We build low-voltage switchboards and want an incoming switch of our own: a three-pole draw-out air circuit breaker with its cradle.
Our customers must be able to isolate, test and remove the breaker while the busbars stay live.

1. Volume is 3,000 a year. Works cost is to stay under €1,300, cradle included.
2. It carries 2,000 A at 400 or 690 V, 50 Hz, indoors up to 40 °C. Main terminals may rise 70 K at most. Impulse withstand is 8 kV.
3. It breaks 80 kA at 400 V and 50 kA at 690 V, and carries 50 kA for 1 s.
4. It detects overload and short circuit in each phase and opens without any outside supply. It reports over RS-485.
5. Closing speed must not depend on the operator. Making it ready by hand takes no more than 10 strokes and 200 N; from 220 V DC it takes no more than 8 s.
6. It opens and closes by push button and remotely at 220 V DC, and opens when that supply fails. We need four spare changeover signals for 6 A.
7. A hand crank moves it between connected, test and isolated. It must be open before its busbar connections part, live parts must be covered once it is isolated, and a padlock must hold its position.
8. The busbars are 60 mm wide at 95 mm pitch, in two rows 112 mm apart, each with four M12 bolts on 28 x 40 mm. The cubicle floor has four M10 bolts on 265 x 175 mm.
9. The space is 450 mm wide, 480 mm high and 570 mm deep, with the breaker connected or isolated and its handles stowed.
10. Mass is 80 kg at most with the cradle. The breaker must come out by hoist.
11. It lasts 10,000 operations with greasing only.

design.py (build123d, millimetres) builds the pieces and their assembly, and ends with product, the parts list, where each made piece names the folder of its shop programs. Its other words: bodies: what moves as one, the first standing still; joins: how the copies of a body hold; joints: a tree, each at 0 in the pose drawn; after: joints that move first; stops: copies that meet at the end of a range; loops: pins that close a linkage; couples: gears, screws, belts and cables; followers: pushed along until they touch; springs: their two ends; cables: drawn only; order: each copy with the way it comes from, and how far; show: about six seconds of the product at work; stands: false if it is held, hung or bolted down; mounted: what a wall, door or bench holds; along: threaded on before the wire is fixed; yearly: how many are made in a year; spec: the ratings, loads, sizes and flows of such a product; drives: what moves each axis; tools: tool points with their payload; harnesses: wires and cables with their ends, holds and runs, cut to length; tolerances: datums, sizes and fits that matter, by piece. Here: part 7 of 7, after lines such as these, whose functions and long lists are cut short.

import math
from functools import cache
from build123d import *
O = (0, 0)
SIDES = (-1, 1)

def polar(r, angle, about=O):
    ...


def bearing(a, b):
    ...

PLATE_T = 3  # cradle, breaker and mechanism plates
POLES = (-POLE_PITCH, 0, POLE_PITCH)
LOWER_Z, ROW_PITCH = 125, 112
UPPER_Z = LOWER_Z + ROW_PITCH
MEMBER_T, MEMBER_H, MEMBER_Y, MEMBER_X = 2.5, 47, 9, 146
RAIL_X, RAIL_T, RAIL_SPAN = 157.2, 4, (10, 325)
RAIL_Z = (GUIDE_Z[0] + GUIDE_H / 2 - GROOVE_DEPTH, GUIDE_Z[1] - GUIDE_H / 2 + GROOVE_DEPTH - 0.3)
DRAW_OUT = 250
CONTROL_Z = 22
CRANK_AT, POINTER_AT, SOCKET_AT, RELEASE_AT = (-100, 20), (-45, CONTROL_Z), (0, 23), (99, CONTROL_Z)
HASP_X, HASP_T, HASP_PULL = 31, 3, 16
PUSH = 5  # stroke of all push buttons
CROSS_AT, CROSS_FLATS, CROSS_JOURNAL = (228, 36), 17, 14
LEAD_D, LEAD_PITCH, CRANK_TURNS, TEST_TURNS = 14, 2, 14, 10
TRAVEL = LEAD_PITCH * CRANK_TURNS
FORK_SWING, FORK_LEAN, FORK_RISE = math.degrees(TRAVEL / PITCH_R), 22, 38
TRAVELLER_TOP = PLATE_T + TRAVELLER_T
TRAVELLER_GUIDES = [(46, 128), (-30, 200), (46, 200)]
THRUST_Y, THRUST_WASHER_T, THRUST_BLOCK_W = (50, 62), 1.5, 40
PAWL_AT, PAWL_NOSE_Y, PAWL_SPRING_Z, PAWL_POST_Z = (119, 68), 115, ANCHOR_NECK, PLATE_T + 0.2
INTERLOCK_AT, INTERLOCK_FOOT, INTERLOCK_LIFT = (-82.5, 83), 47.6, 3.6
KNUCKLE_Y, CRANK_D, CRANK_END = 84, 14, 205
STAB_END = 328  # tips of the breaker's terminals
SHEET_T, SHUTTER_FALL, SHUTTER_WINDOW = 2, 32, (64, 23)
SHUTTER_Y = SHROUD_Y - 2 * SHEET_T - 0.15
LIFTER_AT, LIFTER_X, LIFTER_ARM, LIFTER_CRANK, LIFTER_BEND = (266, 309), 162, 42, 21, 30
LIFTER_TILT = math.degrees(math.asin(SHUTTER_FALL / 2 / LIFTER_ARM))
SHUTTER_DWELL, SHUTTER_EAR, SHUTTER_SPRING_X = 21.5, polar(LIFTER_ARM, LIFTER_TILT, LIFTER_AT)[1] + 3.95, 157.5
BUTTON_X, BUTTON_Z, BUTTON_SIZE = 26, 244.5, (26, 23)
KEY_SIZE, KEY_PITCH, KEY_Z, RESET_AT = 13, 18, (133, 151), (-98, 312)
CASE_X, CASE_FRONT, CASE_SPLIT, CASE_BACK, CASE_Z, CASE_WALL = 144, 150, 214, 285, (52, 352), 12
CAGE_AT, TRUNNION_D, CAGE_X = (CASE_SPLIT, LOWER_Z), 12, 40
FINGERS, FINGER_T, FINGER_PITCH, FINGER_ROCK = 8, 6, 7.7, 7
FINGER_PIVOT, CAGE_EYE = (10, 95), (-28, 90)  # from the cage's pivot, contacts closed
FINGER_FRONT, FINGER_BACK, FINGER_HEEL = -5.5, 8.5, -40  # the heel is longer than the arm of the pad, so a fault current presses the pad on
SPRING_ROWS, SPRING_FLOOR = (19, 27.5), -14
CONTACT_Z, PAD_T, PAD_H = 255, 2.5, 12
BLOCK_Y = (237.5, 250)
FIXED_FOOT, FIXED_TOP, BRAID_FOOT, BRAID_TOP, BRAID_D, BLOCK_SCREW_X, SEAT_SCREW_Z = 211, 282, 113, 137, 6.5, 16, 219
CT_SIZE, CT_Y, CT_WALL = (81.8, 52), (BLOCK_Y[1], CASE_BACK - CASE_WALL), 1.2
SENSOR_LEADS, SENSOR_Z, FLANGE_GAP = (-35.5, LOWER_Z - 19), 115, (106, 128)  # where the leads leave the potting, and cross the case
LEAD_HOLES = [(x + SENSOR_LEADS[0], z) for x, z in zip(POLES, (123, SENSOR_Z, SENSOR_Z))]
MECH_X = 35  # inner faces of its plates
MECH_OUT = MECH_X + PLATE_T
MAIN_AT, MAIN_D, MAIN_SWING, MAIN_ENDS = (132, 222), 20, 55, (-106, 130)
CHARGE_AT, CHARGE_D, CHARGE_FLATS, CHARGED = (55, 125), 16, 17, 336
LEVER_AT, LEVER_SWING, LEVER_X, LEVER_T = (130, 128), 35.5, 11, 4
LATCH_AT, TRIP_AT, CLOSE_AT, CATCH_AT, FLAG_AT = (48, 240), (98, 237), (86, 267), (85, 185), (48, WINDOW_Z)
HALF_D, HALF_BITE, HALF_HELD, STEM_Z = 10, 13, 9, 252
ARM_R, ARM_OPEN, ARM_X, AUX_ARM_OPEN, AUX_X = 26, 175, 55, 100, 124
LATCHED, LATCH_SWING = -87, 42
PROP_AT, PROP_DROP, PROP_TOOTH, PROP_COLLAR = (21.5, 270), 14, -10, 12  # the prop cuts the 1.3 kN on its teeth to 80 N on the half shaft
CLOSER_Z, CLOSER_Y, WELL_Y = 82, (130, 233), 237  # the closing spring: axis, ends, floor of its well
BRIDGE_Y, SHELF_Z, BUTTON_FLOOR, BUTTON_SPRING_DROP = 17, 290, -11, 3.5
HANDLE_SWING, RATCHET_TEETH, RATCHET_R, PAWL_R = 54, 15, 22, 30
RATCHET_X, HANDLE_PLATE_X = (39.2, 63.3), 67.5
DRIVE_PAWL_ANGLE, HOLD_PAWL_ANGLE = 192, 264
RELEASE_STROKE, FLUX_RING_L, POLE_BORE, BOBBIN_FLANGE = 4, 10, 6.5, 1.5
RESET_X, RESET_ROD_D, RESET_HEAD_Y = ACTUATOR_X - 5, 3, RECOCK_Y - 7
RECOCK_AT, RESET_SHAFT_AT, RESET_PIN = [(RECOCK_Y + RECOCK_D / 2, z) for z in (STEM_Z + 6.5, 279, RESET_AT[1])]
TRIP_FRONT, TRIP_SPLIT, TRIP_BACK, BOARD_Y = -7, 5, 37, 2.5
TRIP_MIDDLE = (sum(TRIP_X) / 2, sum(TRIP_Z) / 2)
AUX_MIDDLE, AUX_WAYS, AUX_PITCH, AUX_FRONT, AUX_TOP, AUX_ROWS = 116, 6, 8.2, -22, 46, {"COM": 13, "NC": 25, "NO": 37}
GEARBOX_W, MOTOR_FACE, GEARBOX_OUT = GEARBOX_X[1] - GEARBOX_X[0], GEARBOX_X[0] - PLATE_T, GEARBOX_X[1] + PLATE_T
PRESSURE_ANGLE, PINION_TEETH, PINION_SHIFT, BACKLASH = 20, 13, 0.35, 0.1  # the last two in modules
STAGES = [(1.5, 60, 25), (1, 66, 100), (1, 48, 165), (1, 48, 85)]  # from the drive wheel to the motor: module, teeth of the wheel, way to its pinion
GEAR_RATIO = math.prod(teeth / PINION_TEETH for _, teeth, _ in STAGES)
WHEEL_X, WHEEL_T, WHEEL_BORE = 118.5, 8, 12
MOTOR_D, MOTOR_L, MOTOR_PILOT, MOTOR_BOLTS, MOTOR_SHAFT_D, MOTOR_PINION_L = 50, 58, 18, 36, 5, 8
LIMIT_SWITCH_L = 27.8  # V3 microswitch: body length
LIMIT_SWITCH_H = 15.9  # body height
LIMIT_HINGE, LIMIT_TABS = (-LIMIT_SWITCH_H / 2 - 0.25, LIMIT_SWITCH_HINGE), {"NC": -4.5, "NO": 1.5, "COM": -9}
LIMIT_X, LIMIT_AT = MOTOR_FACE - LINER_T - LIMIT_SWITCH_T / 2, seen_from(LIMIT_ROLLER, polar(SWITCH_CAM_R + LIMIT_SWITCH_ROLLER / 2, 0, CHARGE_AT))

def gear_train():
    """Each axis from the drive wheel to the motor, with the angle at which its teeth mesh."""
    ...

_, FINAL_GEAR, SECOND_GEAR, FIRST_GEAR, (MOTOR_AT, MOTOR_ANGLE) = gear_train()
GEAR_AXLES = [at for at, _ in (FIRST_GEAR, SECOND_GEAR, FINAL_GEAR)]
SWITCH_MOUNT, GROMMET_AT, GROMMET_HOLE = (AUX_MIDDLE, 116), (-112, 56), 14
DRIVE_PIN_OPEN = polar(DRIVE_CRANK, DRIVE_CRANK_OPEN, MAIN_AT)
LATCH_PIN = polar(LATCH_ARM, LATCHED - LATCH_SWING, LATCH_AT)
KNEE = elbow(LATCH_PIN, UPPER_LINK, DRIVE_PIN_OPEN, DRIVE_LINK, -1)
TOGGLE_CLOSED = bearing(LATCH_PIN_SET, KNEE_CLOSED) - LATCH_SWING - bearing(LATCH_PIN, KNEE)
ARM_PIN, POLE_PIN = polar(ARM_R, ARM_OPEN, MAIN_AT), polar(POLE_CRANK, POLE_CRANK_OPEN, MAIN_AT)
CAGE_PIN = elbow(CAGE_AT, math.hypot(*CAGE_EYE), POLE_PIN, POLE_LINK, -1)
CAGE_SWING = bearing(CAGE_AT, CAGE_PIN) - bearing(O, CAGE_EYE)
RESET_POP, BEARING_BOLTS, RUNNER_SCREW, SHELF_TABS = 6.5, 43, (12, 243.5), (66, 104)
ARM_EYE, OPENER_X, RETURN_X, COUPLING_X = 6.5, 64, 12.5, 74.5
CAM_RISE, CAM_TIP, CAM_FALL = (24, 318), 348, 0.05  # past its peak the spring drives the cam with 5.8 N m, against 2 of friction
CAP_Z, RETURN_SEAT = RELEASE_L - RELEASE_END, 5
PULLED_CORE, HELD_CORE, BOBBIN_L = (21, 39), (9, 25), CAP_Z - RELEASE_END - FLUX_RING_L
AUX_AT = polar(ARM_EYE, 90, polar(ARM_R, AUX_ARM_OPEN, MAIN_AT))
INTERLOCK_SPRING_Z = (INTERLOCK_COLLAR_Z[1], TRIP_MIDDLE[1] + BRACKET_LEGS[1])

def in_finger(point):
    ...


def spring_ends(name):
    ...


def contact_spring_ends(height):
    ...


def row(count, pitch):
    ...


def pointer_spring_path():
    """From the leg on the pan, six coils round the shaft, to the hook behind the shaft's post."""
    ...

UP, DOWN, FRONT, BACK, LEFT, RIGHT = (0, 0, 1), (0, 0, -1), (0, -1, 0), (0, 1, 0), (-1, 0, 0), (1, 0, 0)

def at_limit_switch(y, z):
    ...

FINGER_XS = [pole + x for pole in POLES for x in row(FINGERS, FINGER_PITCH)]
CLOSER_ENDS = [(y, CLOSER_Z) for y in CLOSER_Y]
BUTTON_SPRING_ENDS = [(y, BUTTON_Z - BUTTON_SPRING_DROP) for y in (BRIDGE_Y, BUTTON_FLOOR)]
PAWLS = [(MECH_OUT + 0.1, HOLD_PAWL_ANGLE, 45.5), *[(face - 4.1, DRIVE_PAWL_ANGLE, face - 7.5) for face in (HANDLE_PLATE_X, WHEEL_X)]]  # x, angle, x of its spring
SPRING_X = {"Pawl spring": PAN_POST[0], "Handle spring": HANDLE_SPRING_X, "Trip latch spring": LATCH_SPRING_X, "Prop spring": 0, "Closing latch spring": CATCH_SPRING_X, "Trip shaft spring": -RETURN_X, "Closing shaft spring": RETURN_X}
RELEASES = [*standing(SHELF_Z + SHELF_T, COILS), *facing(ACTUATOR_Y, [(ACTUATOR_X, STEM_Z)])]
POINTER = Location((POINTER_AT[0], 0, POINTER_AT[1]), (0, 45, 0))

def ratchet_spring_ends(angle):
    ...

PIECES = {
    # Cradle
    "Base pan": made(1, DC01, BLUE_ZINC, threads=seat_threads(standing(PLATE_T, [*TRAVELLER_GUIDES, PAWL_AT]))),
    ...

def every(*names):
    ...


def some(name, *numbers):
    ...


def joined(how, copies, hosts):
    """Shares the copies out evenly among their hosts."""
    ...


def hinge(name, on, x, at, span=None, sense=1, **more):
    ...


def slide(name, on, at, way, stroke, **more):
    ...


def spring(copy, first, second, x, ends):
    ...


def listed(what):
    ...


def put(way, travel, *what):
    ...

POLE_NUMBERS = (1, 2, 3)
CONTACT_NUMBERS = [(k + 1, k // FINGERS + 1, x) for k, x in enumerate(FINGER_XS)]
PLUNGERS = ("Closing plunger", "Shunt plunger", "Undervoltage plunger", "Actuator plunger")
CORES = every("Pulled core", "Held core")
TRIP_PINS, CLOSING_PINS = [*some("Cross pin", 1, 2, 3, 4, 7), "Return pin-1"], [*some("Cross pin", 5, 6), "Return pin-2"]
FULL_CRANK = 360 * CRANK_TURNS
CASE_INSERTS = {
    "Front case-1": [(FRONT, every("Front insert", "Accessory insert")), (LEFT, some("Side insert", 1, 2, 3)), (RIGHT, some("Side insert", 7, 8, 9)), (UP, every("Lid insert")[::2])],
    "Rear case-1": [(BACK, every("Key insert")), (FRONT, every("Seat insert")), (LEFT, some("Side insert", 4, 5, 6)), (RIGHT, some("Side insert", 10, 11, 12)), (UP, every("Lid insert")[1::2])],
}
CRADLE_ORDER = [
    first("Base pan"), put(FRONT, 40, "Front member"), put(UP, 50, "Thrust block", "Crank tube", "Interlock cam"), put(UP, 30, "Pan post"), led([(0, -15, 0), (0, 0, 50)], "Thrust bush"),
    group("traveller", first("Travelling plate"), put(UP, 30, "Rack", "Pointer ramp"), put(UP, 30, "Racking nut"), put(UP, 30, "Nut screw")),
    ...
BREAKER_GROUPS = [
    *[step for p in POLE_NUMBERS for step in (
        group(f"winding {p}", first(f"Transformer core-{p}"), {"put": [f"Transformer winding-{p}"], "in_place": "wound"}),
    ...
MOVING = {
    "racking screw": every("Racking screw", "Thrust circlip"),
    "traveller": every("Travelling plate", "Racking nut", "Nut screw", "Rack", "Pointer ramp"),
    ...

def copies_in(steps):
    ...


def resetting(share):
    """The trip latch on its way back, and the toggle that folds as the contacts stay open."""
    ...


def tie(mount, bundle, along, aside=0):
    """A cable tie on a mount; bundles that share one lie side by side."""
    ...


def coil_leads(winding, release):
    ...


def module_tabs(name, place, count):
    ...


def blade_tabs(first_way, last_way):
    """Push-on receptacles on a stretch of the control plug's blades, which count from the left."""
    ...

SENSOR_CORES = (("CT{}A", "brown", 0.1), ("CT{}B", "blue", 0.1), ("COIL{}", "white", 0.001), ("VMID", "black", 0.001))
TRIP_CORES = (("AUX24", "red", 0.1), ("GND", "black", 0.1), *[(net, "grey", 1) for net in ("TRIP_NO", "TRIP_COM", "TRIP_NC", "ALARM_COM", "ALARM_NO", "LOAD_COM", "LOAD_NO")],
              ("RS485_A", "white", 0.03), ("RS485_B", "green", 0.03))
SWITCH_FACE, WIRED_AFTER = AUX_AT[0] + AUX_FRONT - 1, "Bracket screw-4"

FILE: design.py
SENSOR_WAYS = (  # from the case to the bracket: the ties, and the run
    ({}, [150, [-128, 135, 123], [-112, 100, 122], [-107, 60, 124]]),
    ({"left": tie(2, 3, LEFT, -1.6)}, [45, "left", 140, [-95, 135, 122], [-104, 100, 122], [-104, 60, 124]]),
    ({"middle": tie(1, 3, LEFT), "left": tie(2, 3, LEFT, 1.6)}, [70, [45, 145, SENSOR_Z], "middle", 70, "left", 135, [-92, 132, 126], [-100, 100, 124], [-100, 60, 125]]))
HARNESSES = [
    *[{"name": f"Sensor leads {p}", "after": WIRED_AFTER,
       "ends": {"pole": {"on": f"Transformer potting-{p}", "by": "lead", "at": [x, CT_Y[0], SENSOR_LEADS[1]], "out": FRONT, "row": UP, "pitch": 1.1},
                "board": {"board": "Trip board-1", "ref": f"J{2 + p}", "fitted_in_place": True, "keyed": f"{phase} sleeve"}},
       "holds": {"seal": {"by": "glue", "on": "Front case-1", "at": [x, CASE_FRONT + 10, z], "along": FRONT}, **ties, "bracket": tie(4, 3, UP, 3.2 * (p - 2))},  # silicone keeps the arc's gas in
       "runs": [{"via": ["pole", inside, [x, CASE_SPLIT, SENSOR_LEADS[1]], "seal", *way, "bracket", 70, "board"], "cover": f"{phase} sleeve"}],
       "wires": [[net.format(p), f"pole.{k}", f"board.{k}", f"AWG24 {colour} PTFE", amps] for k, (net, colour, amps) in enumerate(SENSOR_CORES, 1)]}
      for p, (x, z), inside, phase, (ties, way) in zip(POLE_NUMBERS, LEAD_HOLES, (94, 92, 92), ("yellow", "green", "red"), SENSOR_WAYS)],
    {"name": "Actuator leads", "after": WIRED_AFTER,
     "ends": {"coil": coil_leads("Actuator winding-1", 3), "board": {"board": "Trip board-1", "ref": "J2", "fitted_in_place": True}},
     "runs": [{"via": ["coil", 115, [-84, 50, 242], [-85, 45, 210], "board"], "cover": "twisted"}],
     "wires": [["+24V", "coil.1", "board.1", "AWG24 red", 0.05], ["FIRE", "coil.2", "board.2", "AWG24 black", 0.05]]},
    {"name": "Trip unit harness", "after": WIRED_AFTER,
     "ends": {"plug": blade_tabs(1, len(TRIP_CORES)), "board": {"board": "Trip board-1", "ref": "J1"}},
     "holds": {"bracket": tie(5, 6, DOWN)},
     "runs": [["plug", 160, [-104, 100, 330], [-112, 66, 326], [*GROMMET_AT, 303], "bracket", 65, [-101, 40, 226], "board"]],
     "wires": [[net, f"plug.{k}", f"board.{k}", f"AWG24 {colour}", amps] for k, (net, colour, amps) in enumerate(TRIP_CORES, 1)]},
    {"name": "Accessory harness", "after": WIRED_AFTER,
     "ends": {"closing": coil_leads("Release winding-1", 0), "shunt": coil_leads("Release winding-2", 1), "undervoltage": coil_leads("Undervoltage winding-1", 2),
              "motor": {"on": "Motor case-1", "by": "lead", "at": [MOTOR_FACE - MOTOR_L + 8, *polar(MOTOR_D / 2, 90, MOTOR_AT)], "out": UP, "row": BACK, "pitch": 2},
              "limit": {"on": "Limit switch-1", "by": "spade 4.8", "at": at_limit_switch(LIMIT_TABS["NC"] + 3, LIMIT_SWITCH_L / 2 + 1), "out": UP, "row": RIGHT,
                        "pins": {name: at_limit_switch(LIMIT_TABS[name], LIMIT_SWITCH_L / 2 + 1) for name in ("NC", "NO")}},
              "common": {"on": "Limit switch-1", "by": "spade 4.8", "at": at_limit_switch(LIMIT_SWITCH_H / 2 + 1, LIMIT_TABS["COM"]), "out": BACK, "row": RIGHT},
              "switch": {"on": "Auxiliary switch-1", "by": "spade 4.8", "at": [AUX_MIDDLE, SWITCH_FACE, AUX_AT[1] + AUX_ROWS["NC"]], "out": FRONT, "row": RIGHT,
                         "pins": {f"{name}{k}": [AUX_MIDDLE + x, SWITCH_FACE, AUX_AT[1] + z] for k, x in enumerate(row(AUX_WAYS, AUX_PITCH), 1) for name, z in AUX_ROWS.items()}},
              "timer": module_tabs("Anti-pumping timer", 0, 3), "economiser": module_tabs("Economiser", 1, 4), "supply": blade_tabs(27, 35), "signal": blade_tabs(36, 47)},
     "holds": {"coils": {"at": [-6, 141, 337], "along": RIGHT}, "case": tie(3, 6, RIGHT), "fork": {"at": [84, 140, 324], "along": RIGHT}, "switch top": tie(6, 11.5, FRONT), "switch side": tie(7, 3.2, DOWN), "gearbox": tie(8, 3.2, DOWN)},
     "runs": [["timer", 115, [-40, 90, 345], [-42, 125, 338], "coils"], ["economiser", 100, [-16, 95, 348], [-24, 130, 345], "coils"], ["coils", 38, "undervoltage"], ["coils", 55, "case"],
              ["shunt", 75, [0, 143, 326], "case"], ["closing", 110, [8, 92, 325], [0, 113, 325], [10, 140, 330], "case"], ["case", 43, "fork"],
              ["supply", 75, [58, 128, 328], "fork"], ["fork", 60, [110, 138, 314], "switch top"], ["signal", 75, [104, 134, 326], "switch top"],
              ["switch top", 105, [116, 72, 306], [116, 62, 290], "switch"], ["fork", 55, [87, 128, 308], "switch side"], ["switch side", 90, [82, 100, 258], [66, 80, 268], "motor"],
              ["switch side", 100, [87, 108, 244], [92, 106, 218], "gearbox"], ["gearbox", 60, "limit"], ["gearbox", 110, [96, 126, 150], [96, 132, 118], "common"]],
     "wires": [["UV+", "supply.27", "economiser.1", "AWG22 yellow", 0.02], ["UV-", "supply.28", "economiser.2", "AWG22 blue", 0.02],
               ["HOLD+", "economiser.3", "undervoltage.1", "AWG22 yellow", 0.12], ["HOLD-", "economiser.4", "undervoltage.2", "AWG22 blue", 0.12],
               ["SHUNT+", "supply.29", "shunt.1", "AWG22 red", 0.25], ["SHUNT", "shunt.2", "switch.NO1", "AWG22 blue", 0.25], ["SHUNT-", "switch.COM1", "supply.30", "AWG22 blue", 0.25],
               ["CLOSE+", "supply.31", "timer.1", "AWG22 green", 0.25], ["CLOSE-", "timer.2", "supply.32", "AWG22 blue", 0.01], ["PULSE", "timer.3", "switch.COM2", "AWG22 green", 0.25],
               ["CLOSE", "switch.NC2", "closing.1", "AWG22 green", 0.25], ["CLOSE-", "closing.2", "supply.32", "AWG22 blue", 0.25],
               ["MOTOR+", "supply.34", "motor.1", "AWG22 brown", 0.4], ["MOTOR", "motor.2", "limit.NC", "AWG22 blue", 0.4], ["MOTOR-", "common.1", "supply.35", "AWG22 blue", 0.4],
               ["CHARGED", "supply.33", "limit.NO", "AWG22 white", 0.02],
               *[[f"AUX_{name}{k}", f"signal.{27 + 3 * k + j}", f"switch.{name}{k}", "1 mm2 black", 6] for k in range(3, AUX_WAYS + 1) for j, name in enumerate(AUX_ROWS)]]},
]

CARRIED = [copy for copy in copies_in(BREAKER_GROUPS) if not any(copy in body for body in MOVING.values())]
UNLOCKED = {"open button": PUSH, "release button": PUSH}  # it is racked tripped
ARMED, HAND_STROKE = {"charging shaft": CHARGED}, 2 * 360 / RATCHET_TEETH
GEAR_BODIES = ("drive wheel", "final gear", "second gear", "first gear", "motor")
LATCH_FREE = {**ARMED, "main shaft": 0}

product = {
    "name": "Three-pole draw-out air circuit breaker, 2000 A frame",
    "yearly": 3000,
    "pieces": {name: piece if "bought" in piece else {"folder": name.lower().replace(" ", "_"), **piece} for name, (_, piece) in PIECES.items()},
    "bodies": {"cradle": ["Base pan-1"], "breaker": CARRIED, **MOVING},
    "joins": [
        *joined("weld", every("Front member", "Thrust block", "Interlock cam", "Pan post"), ["Base pan-1"]), *joined("weld", every("Spring stud"), every("Left side plate", "Right side plate")),
        ["Crank tube-1", "Front member-1", "weld"], ["Door lug-1", "Right side plate-1", "weld"],
        *joined("weld", every("Rack", "Pointer ramp"), ["Travelling plate-1"]), *joined("weld", every("Gear sector", "Draw hook", "Push lever"), ["Cross shaft-1"]),
        *joined("weld", every("Carrying pin"), every("Breaker plate")), *joined("weld", every("Drive pin"), every("Breaker plate")),
        *joined("weld", every("Pole crank", "Drive crank", "Shaft arm", "Stop arm"), ["Main shaft-1"]),
        ["Handle post-1", "Handle plate-1", "weld"], ["Handle anchor-1", "Right mechanism plate-1", "weld"],
        ["Actuator bracket-1", "Left mechanism plate-1", "weld"], ["Number plate-1", "Front terminal tier-1", "weld"],  # the last by ultrasound
        *joined("solder", every("Fixed pad"), every("Fixed contact")), *joined("solder", every("Moving pad"), every("Moving contact")),  # silver brazed
        *joined("snap", every("Hand hold"), every("Left side plate", "Right side plate")),
        *[join for name, host in (("Transformer winding", "Transformer case"), ("Transformer potting", "Transformer case"), ("Measuring winding", "Transformer potting"), ("Spring shield", "Contact cage"))
          for join in joined("glue", every(name), every(host))],
        *[join for host, sets in CASE_INSERTS.items() for _, copies in sets for join in joined("press", copies, [host])],
        *joined("glue", every("Keypad", "Display"), ["Trip unit front-1"]), ["Display-1", "Trip board-1", "solder"], *joined("glue", ["Release cap-3", "Magnet pole-1"], ["Magnet-1"]),
        *joined("glue", every("Buffer"), ["Front case-1"]),
        *joined("glue", every("Tie mount"), ["Front case-1"] * 3 + ["Trip unit bracket-1"] * 2 + ["Auxiliary switch-1"] * 2 + ["Motor plate-1"]),
        *[join for copies, hosts in (
            ("Stop pin", some("Rail guide", 1, 3, 2, 4)), ("Rail stud", "Rail"), ("Pointer", "Pointer shaft"), ("Pointer pin", "Pointer shaft"), ("Release rod", "Release button"),
            ("Locking pin", "Padlock slide"), ("Knuckle pin", "Crank grip"), ("Pawl post", "Position pawl"), ("Shutter lever pin", "Shutter lever"),
            ("Plug blade", "Control plug"), ("Contact pin", "Contact cage"), ("Cage pin", "Contact cage"), ("Arm pin", some("Shaft arm", 1, 2)),
            ("Latch shaft", "Trip latch"), ("Latch post", "Trip latch"), ("Trip prop", "Prop shaft"), ("Trip prop", "Prop pin"), (TRIP_PINS, "Trip half shaft"), (CLOSING_PINS, "Closing half shaft"),
            ("Charging bush", every("Left mechanism plate", "Right mechanism plate")), ("Charging cam", "Charging shaft"), ("Cam stop pin", "Charging cam-1"),
            ("Closing lever", "Lever shaft"), ("Closing lever", "Lever pin-1"), ("Closing lever", "Lever pin-2"), ("Closing lever", "Roller axle"), ("Flag pin", "Closing lever-2"),
            ("Spring post", every("Right mechanism plate", "Handle plate", "Drive wheel", "Left mechanism plate")), ("Hook post", every("Ratchet pawl", "Closing latch")),
            ("Gear axle", "Motor plate"), ("Inner bush", "Motor plate"), ("Outer bush", "Gearbox plate"), ("Motor pinion", "Motor shaft"),
            ("Reduction wheel", "Reduction pinion"), ("Final wheel", "Final pinion"), ("Wheel bush", "Drive wheel"),
            ("Open stem", "Open button"), ("Close stem", "Close button"),
            ("Release cap", some("Release can", 1, 2, 4)), ("Holding pole", "Release can-3"), (every("Pulling pole", "Stem bush"), "Release can"),
            ("Flux ring", "Release can"), (CORES, every(*PLUNGERS)), ("Reset lever", "Reset shaft"), ("Reset pin", "Reset lever"), ("Reset button", "Reset rod"),
            ("Wall insert", "Rear wall"), ("Thrust bush", "Thrust block"), ("Interlock collar", "Interlock rod"), ("Actuator collar", "Actuator plunger"),
        ) for join in joined("press", listed([copies]), listed([hosts]))],
    ],
    "joints": [
        {"name": "racking screw", "type": "hinge", "on": "cradle", "moves": "racking screw", "at": [SOCKET_AT[0], sum(THRUST_Y) / 2, SOCKET_AT[1]], "axis": FRONT, "range": [0, FULL_CRANK], "after": UNLOCKED},
        slide("traveller", "cradle", (*TRAVELLER_GUIDES[0], TRAVELLER_TOP), BACK, TRAVEL),
        hinge("cross shaft", "cradle", 0, CROSS_AT, (0, FORK_SWING)),
        slide("breaker", "cradle", (RAIL_X, CASE_SPLIT, RAIL_Z[0]), FRONT, DRAW_OUT, after={**UNLOCKED, "racking screw": FULL_CRANK}),
        {"name": "pointer", "type": "hinge", "on": "cradle", "moves": "pointer", "at": [POINTER_AT[0], MEMBER_Y, POINTER_AT[1]], "axis": FRONT, "range": [0, 92]},
        slide("release button", "cradle", (RELEASE_AT[0], MEMBER_Y, RELEASE_AT[1]), BACK, PUSH),
        {"name": "position pawl", "type": "hinge", "on": "cradle", "moves": "position pawl", "at": [*PAWL_AT, PLATE_T + 2], "axis": DOWN, "range": [0, 16]},
        slide("padlock slide", "cradle", (HASP_X, MEMBER_Y, CONTROL_Z), FRONT, HASP_PULL),
        slide("stowed crank", "cradle", (CRANK_AT[0], MEMBER_Y, CRANK_AT[1]), FRONT, 220, comes_out=True),
        hinge("crank knuckle", "stowed crank", CRANK_AT[0], (KNUCKLE_Y, CRANK_AT[1]), (0, 90), after={"stowed crank": 220}, holds_by="hand"),
        *[hinge(f"shutter lever {k}", "cradle", side * LIFTER_X, LIFTER_AT, (0, 2 * LIFTER_TILT), -1) for k, side in enumerate(SIDES, 1)],
        slide("shutter", "cradle", (0, SHUTTER_Y, UPPER_Z), DOWN, SHUTTER_FALL),
        slide("interlock rod", "breaker", (*INTERLOCK_AT, TRIP_MIDDLE[1]), UP, INTERLOCK_LIFT + 0.2),
        hinge("charging shaft", "breaker", 0, CHARGE_AT, after={"close button": PUSH}, holds_by=["Ratchet pawl-1", "Ratchet wheel-1"]),
        hinge("handle", "breaker", HANDLE_PLATE_X, CHARGE_AT, (0, HANDLE_SWING)),
        hinge("holding pawl", "breaker", PAWLS[0][0] + 2, polar(PAWL_R, HOLD_PAWL_ANGLE, CHARGE_AT), (0, 16), -1),
        hinge("driving pawl", "handle", PAWLS[1][0] + 2, polar(PAWL_R, DRIVE_PAWL_ANGLE, CHARGE_AT), (0, 16), -1),
        *[hinge(body, "breaker", WHEEL_X, at) for body, (at, _) in zip(GEAR_BODIES, gear_train())],
        hinge("motor pawl", "drive wheel", PAWLS[2][0] + 2, polar(PAWL_R, DRIVE_PAWL_ANGLE, CHARGE_AT), (0, 16), -1),
        hinge("limit switch lever", "breaker", LIMIT_X, at_limit_switch(*LIMIT_HINGE)[1:], (0, 6.8), -1),
        hinge("closing lever", "breaker", 0, LEVER_AT, (0, LEVER_SWING + 1)),
        slide("spring plunger", "breaker", (0, sum(CLOSER_Y) / 2, CLOSER_Z), BACK, 31),
        hinge("closing latch", "breaker", 2 - MECH_X, CATCH_AT, (0, 6)),
        hinge("trip latch", "breaker", 0, LATCH_AT, (0, LATCH_SWING), after=LATCH_FREE),
        hinge("trip prop", "breaker", 0, PROP_AT, (0, PROP_DROP)),
        hinge("toggle", "trip latch", 0, LATCH_PIN, (resetting(1)["toggle"], 0), after=LATCH_FREE, holds_by="load"),  # the contacts' force holds it over centre, and folds it on a trip
        hinge("drive link", "toggle", 0, KNEE, (-35, 76)),
        hinge("main shaft", "breaker", 0, MAIN_AT, (0, MAIN_SWING + 0.7), after={**ARMED, "trip latch": LATCH_SWING}),
        *[hinge(f"pole link {p}", "main shaft", x, POLE_PIN, (-80, 1)) for p, x in zip(POLE_NUMBERS, POLES)],
        *[hinge(f"cage {p}", "breaker", x, CAGE_AT, (0, CAGE_SWING + 0.2), -1) for p, x in zip(POLE_NUMBERS, POLES)],
        *[hinge(f"contact {k}", f"cage {p}", x, in_finger(O), (0, FINGER_ROCK + 1)) for k, p, x in CONTACT_NUMBERS],
        slide("open button", "breaker", (-BUTTON_X, BRIDGE_Y, STEM_Z), BACK, PUSH),
        slide("close button", "breaker", (BUTTON_X, BRIDGE_Y, STEM_Z), BACK, PUSH),
        hinge("trip half shaft", "breaker", 0, TRIP_AT, (-HALF_HELD, 24 - HALF_HELD), -1),
        hinge("closing half shaft", "breaker", 0, CLOSE_AT, (0, 24)),
        hinge("contact flag", "breaker", -MECH_OUT - 2, FLAG_AT, (0, 22), -1),
        hinge("charge flag", "breaker", MECH_OUT + 2, FLAG_AT, (0, 22), -1),
        *[slide(name.lower(), "breaker", at.position, DOWN, RELEASE_STROKE, after={button: PUSH})
          for name, at, button in zip(PLUNGERS, RELEASES, ("close button", "open button", "open button"))],
        slide("actuator plunger", "breaker", RELEASES[3].position, BACK, RELEASE_STROKE, after={"open button": PUSH}),
        hinge("reset lever", "breaker", 0, RESET_SHAFT_AT, (0, 11.4)),
        slide("auxiliary plunger", "breaker", (AUX_X, AUX_AT[0], AUX_AT[1] + 10), DOWN, 3),
        slide("reset button", "breaker", (RESET_AT[0], TRIP_FRONT, RESET_AT[1]), FRONT, RESET_POP),
    ],
    "stops": [{"joint": joint, "at": at, "between": pair} for joint, at, *pair in (
        ("racking screw", 0, "Travelling plate-1", "Shoulder screw-1"), ("racking screw", FULL_CRANK, "Travelling plate-1", "Shoulder screw-1"),
        ("breaker", 0, "Rail stud-2", "Back stop bolt-1"), ("breaker", DRAW_OUT, "Rail stud-1", "Stop pin-1"),
        ("release button", PUSH, "Release button-1", "Front member-1"), ("padlock slide", HASP_PULL, "Locking pin-1", "Front member-1"),
        ("handle", 0, "Handle plate-1", "Gearbox stay-1"), ("handle", HANDLE_SWING, "Handle plate-1", "Handle stop-1"), ("main shaft", 0, "Stop arm-1", "Buffer-1"),
        ("open button", PUSH, "Open button-1", "Button bridge-1"), ("close button", PUSH, "Close button-1", "Button bridge-1"))],
    "loops": [
        {"between": ["drive link", "main shaft"], "at": [0, *DRIVE_PIN_OPEN], "axis": RIGHT},
        *[{"between": [f"pole link {p}", f"cage {p}"], "at": [x, *CAGE_PIN], "axis": RIGHT} for p, x in zip(POLE_NUMBERS, POLES)],
        {"between": ["contact flag", "main shaft"], "at": [-MECH_OUT - 2, *ARM_PIN], "axis": RIGHT, "type": "slot", "along": [0, *polar(1, bearing(FLAG_AT, ARM_PIN))]},
    ],
    "couples": [
        {"follows": "traveller", "drive": "racking screw", "ratio": LEAD_PITCH / 360, "between": ["Racking nut-1", "Racking screw-1"]},
        {"follows": "cross shaft", "drive": "traveller", "ratio": FORK_SWING / TRAVEL, "between": ["Gear sector-1", "Rack-1"]},
        *[{"follows": slow, "drive": fast, "ratio": -PINION_TEETH / teeth, "between": [MOVING[slow][-1], MOVING[fast][0]]} for slow, fast, (_, teeth, _) in zip(GEAR_BODIES, GEAR_BODIES[1:], STAGES)][::-1],
    ],
    "followers": [{"joint": joint, "between": pair, "toward": toward} for joint, toward, *pair in (
        ("breaker", -1, "Drive pin-1", "Push lever-1"),  # the draw hook keeps the pin against the lever
        ("pointer", 1, "Pointer pin-1", "Pointer ramp-1"), ("position pawl", -1, "Pawl post-1", "Release rod-1"),
        ("shutter lever 1", 1, "Shutter lever pin-1", "Breaker plate-1"), ("shutter lever 2", 1, "Shutter lever pin-2", "Breaker plate-2"), ("shutter", 1, "Shutter-1", "Shutter lever-1"),
        ("holding pawl", -1, "Ratchet pawl-1", "Ratchet wheel-1"), ("driving pawl", -1, "Ratchet pawl-2", "Ratchet wheel-2"),
        ("motor pawl", -1, "Ratchet pawl-3", "Ratchet wheel-3"), ("limit switch lever", -1, "Limit switch lever-1", "Switch cam-1"),
        ("closing lever", -1, "Cam roller-1", "Charging cam-1"), ("closing latch", -1, "Closing latch-1", "Cam stop pin-1"),
        ("spring plunger", -1, "Spring plunger-1", "Spring roller-1"), ("charge flag", -1, "Charge flag-1", "Flag pin-1"),
        ("trip prop", 1, "Trip prop-1", "Latch roller-1"), ("reset lever", -1, "Reset lever-1", "Actuator collar-1"), ("reset button", -1, "Reset rod-1", "Reset pin-1"),
        ("trip half shaft", -1, "Cross pin-2", "Open stem-1"), ("closing half shaft", -1, "Cross pin-5", "Close stem-1"),
        ("auxiliary plunger", 1, "Auxiliary plunger-1", "Shaft arm-3"), ("interlock rod", -1, "Interlock rod-1", "Interlock cam-1"),
        *[(f"contact {k}", -1, f"Moving pad-{k}", f"Fixed pad-{p}") for k, p, _ in CONTACT_NUMBERS])],
    "springs": [
        spring("Closing spring-1", "spring plunger", "breaker", 0, CLOSER_ENDS),
        *[spring(f"Button spring-{k}", "breaker", body, side * BUTTON_X, BUTTON_SPRING_ENDS) for k, side, body in zip((1, 2), SIDES, ("open button", "close button"))],
        *[spring(f"Opening spring-{k}", "breaker", "main shaft", side * OPENER_X, spring_ends("Opening spring")) for k, side in enumerate(SIDES, 1)],
        *[spring(f"{name}-1", anchor, body, SPRING_X[name], spring_ends(name)) for name, anchor, body in (
            ("Pawl spring", "cradle", "position pawl"), ("Handle spring", "breaker", "handle"), ("Trip latch spring", "breaker", "trip latch"), ("Closing latch spring", "breaker", "closing latch"),
            ("Prop spring", "breaker", "trip prop"), ("Trip shaft spring", "breaker", "trip half shaft"), ("Closing shaft spring", "breaker", "closing half shaft"))],
        *[spring(f"Ratchet spring-{k}", anchor, body, x, ratchet_spring_ends(angle))
          for k, anchor, body, (_, angle, x) in zip((1, 2, 3), ("breaker", "handle", "drive wheel"), ("holding pawl", "driving pawl", "motor pawl"), PAWLS)],
        *[spring(f"{name} contact spring-{k}", f"cage {p}", f"contact {k}", x, contact_spring_ends(height)) for name, height in zip(("Lower", "Upper"), SPRING_ROWS) for k, p, x in CONTACT_NUMBERS],
        *[{"copy": every("Return spring", "Release spring")[k], "from": ["breaker", list((RELEASES[k] * Pos(0, 0, seat)).position)], "to": [PLUNGERS[k].lower(), list((RELEASES[k] * Pos(0, 0, core)).position)]}
          for k, (seat, core) in enumerate([(RETURN_SEAT, PULLED_CORE[0])] * 2 + [(CAP_Z, HELD_CORE[1])] * 2)],
        *[spring(f"Shutter spring-{k}", "cradle", "shutter", side * SHUTTER_SPRING_X, spring_ends("Shutter spring")) for k, side in enumerate(SIDES, 1)],
        spring("Interlock spring-1", "interlock rod", "breaker", INTERLOCK_AT[0], [(INTERLOCK_AT[1], z) for z in INTERLOCK_SPRING_Z]),
        {"copy": "Pointer spring-1", **{end: [body, list(POINTER.position + pointer_spring_path()[k])] for end, body, k in (("from", "cradle", 0), ("to", "pointer", -1))}},
        spring("Reset spring-1", "breaker", "reset button", RESET_AT[0], ((TRIP_BACK, RESET_AT[1]), (RESET_HEAD_Y, RESET_AT[1]))),
    ],
    # Main circuit: 400 or 690 V, 2000 A, from the upper rear bars to the lower ones.
    # Control terminals: 1-2 trip unit, 24 V DC; 3-9 its relays; 10-11 RS-485; 36-47 auxiliary contacts, 6 A. At 220 V DC: 27-28 undervoltage release, through its economiser;
    # 29-30 shunt coil and 31-32 closing coil (one pulse a command, from the anti-pumping timer), each 1 A and cut off by the auxiliary switch;
    # 34-35 motor, through the limit switch, which then feeds the lamp on 33.
    # The transformers feed the trip board too, which fires the actuator at 24 V.
    "harnesses": HARNESSES,
    "cables": [{"d": BRAID_D, "finish": "copper", "through": [  # two brazed braids of 25 mm2 on each moving contact
        ["breaker", [x, sum(BLOCK_Y) / 2 + offset, BRAID_TOP], UP],
        [f"contact {k}", [x, *in_finger(((FINGER_FRONT + FINGER_BACK) / 2 + offset, FINGER_HEEL))], [0, *polar(1, 90 + CAGE_SWING - FINGER_ROCK)]]]}
        for k, _, x in CONTACT_NUMBERS for offset in row(2, BRAID_D)],
    "drives": [{"joint": "motor", "by": ["Motor case-1", "Motor shaft-1"], "rated": 0.11, "peak": 0.18, "speed": 22800, "brake": False}],  # 25 N m at the drive wheel
    "order": [*CRADLE_ORDER, *BREAKER_GROUPS, put(FRONT, 360, "@breaker"),  # with the hooks cranked down, which then draw it in
              put(DOWN, 25, some("Stop pin", 1, 2)), put(UP, 25, some("Stop pin", 3, 4))],
    "show": [
        {"move": {"handle": HAND_STROKE, "charging shaft": HAND_STROKE}, "seconds": 0.6}, {"move": {"handle": 0}, "seconds": 0.4},
        {"move": {**ARMED, "motor": (CHARGED - HAND_STROKE) * GEAR_RATIO}, "seconds": 0.8, "steady": True},
        *[{"move": resetting(k / 3), "seconds": 0.1} for k in (1, 2, 3)],
        {"move": {"close button": PUSH}, "seconds": 0.2}, {"move": {"charging shaft": CAM_TIP + 2, "trip latch": LATCH_SWING, "toggle": resetting(1)["toggle"] + 3}, "seconds": 0.1},
        {"move": {"trip latch": LATCH_SWING, "toggle": TOGGLE_CLOSED}, "seconds": 0.3}, {"move": {"charging shaft": 360}, "seconds": 0.1},
        {"move": {"close button": 0}, "seconds": 0.3}, {"move": {"open button": PUSH}, "seconds": 0.2},
        {"move": {"trip latch": LATCH_SWING / 2, "toggle": -5}, "seconds": 0.1}, {"move": {"trip latch": 0, "toggle": 0}, "seconds": 0.1},
        {"move": UNLOCKED, "seconds": 0.2}, {"move": {"racking screw": FULL_CRANK}, "seconds": 1.5, "steady": True},
        {"move": {"open button": 0, "breaker": DRAW_OUT}, "seconds": 1.4},
    ],
    "tools": [{"on": "Moving pad-12", "at": [FINGER_XS[11], *in_finger((FINGER_BACK + PAD_T, CONTACT_Z - LOWER_Z - FINGER_PIVOT[1]))], "payload_kg": 0},  # they carry current only
              {"on": "Main terminal-4", "at": [0, STAB_END, UPPER_Z], "payload_kg": 0}],
    "tolerances": {plate: {"datums": [[0, *polar(20, 0, CHARGE_AT)], [x, *CHARGE_AT]],  # both are reamed in one jig, so that all three axles enter
                           "features": [{"at": [x, *at], "position": 0.05} for at in GEAR_AXLES]} for plate, x in (("Motor plate", -PLATE_T / 2), ("Gearbox plate", PLATE_T / 2))},
    "stands": False,
    "mounted": ["Base pan-1"],
    "spec": {"volts": 690, "amps": 2000, "hz": 50, "ka": 50, "bil_kv": 8, "watts_lost": 360, "cooling": "AN", "ip": "IP40", "size": [405, 467, 436],
             "grams": 71000,
             "swap": {"pull": FRONT, "grip": "Left grip-1", "release": "release button", "live": False, "tools": True},
             "mates": [["Rear bar-1", "bar 60x20"], ["Transformer case-1", "CT window 50"], ["Earth stud-1", "stud M8"]]},
}
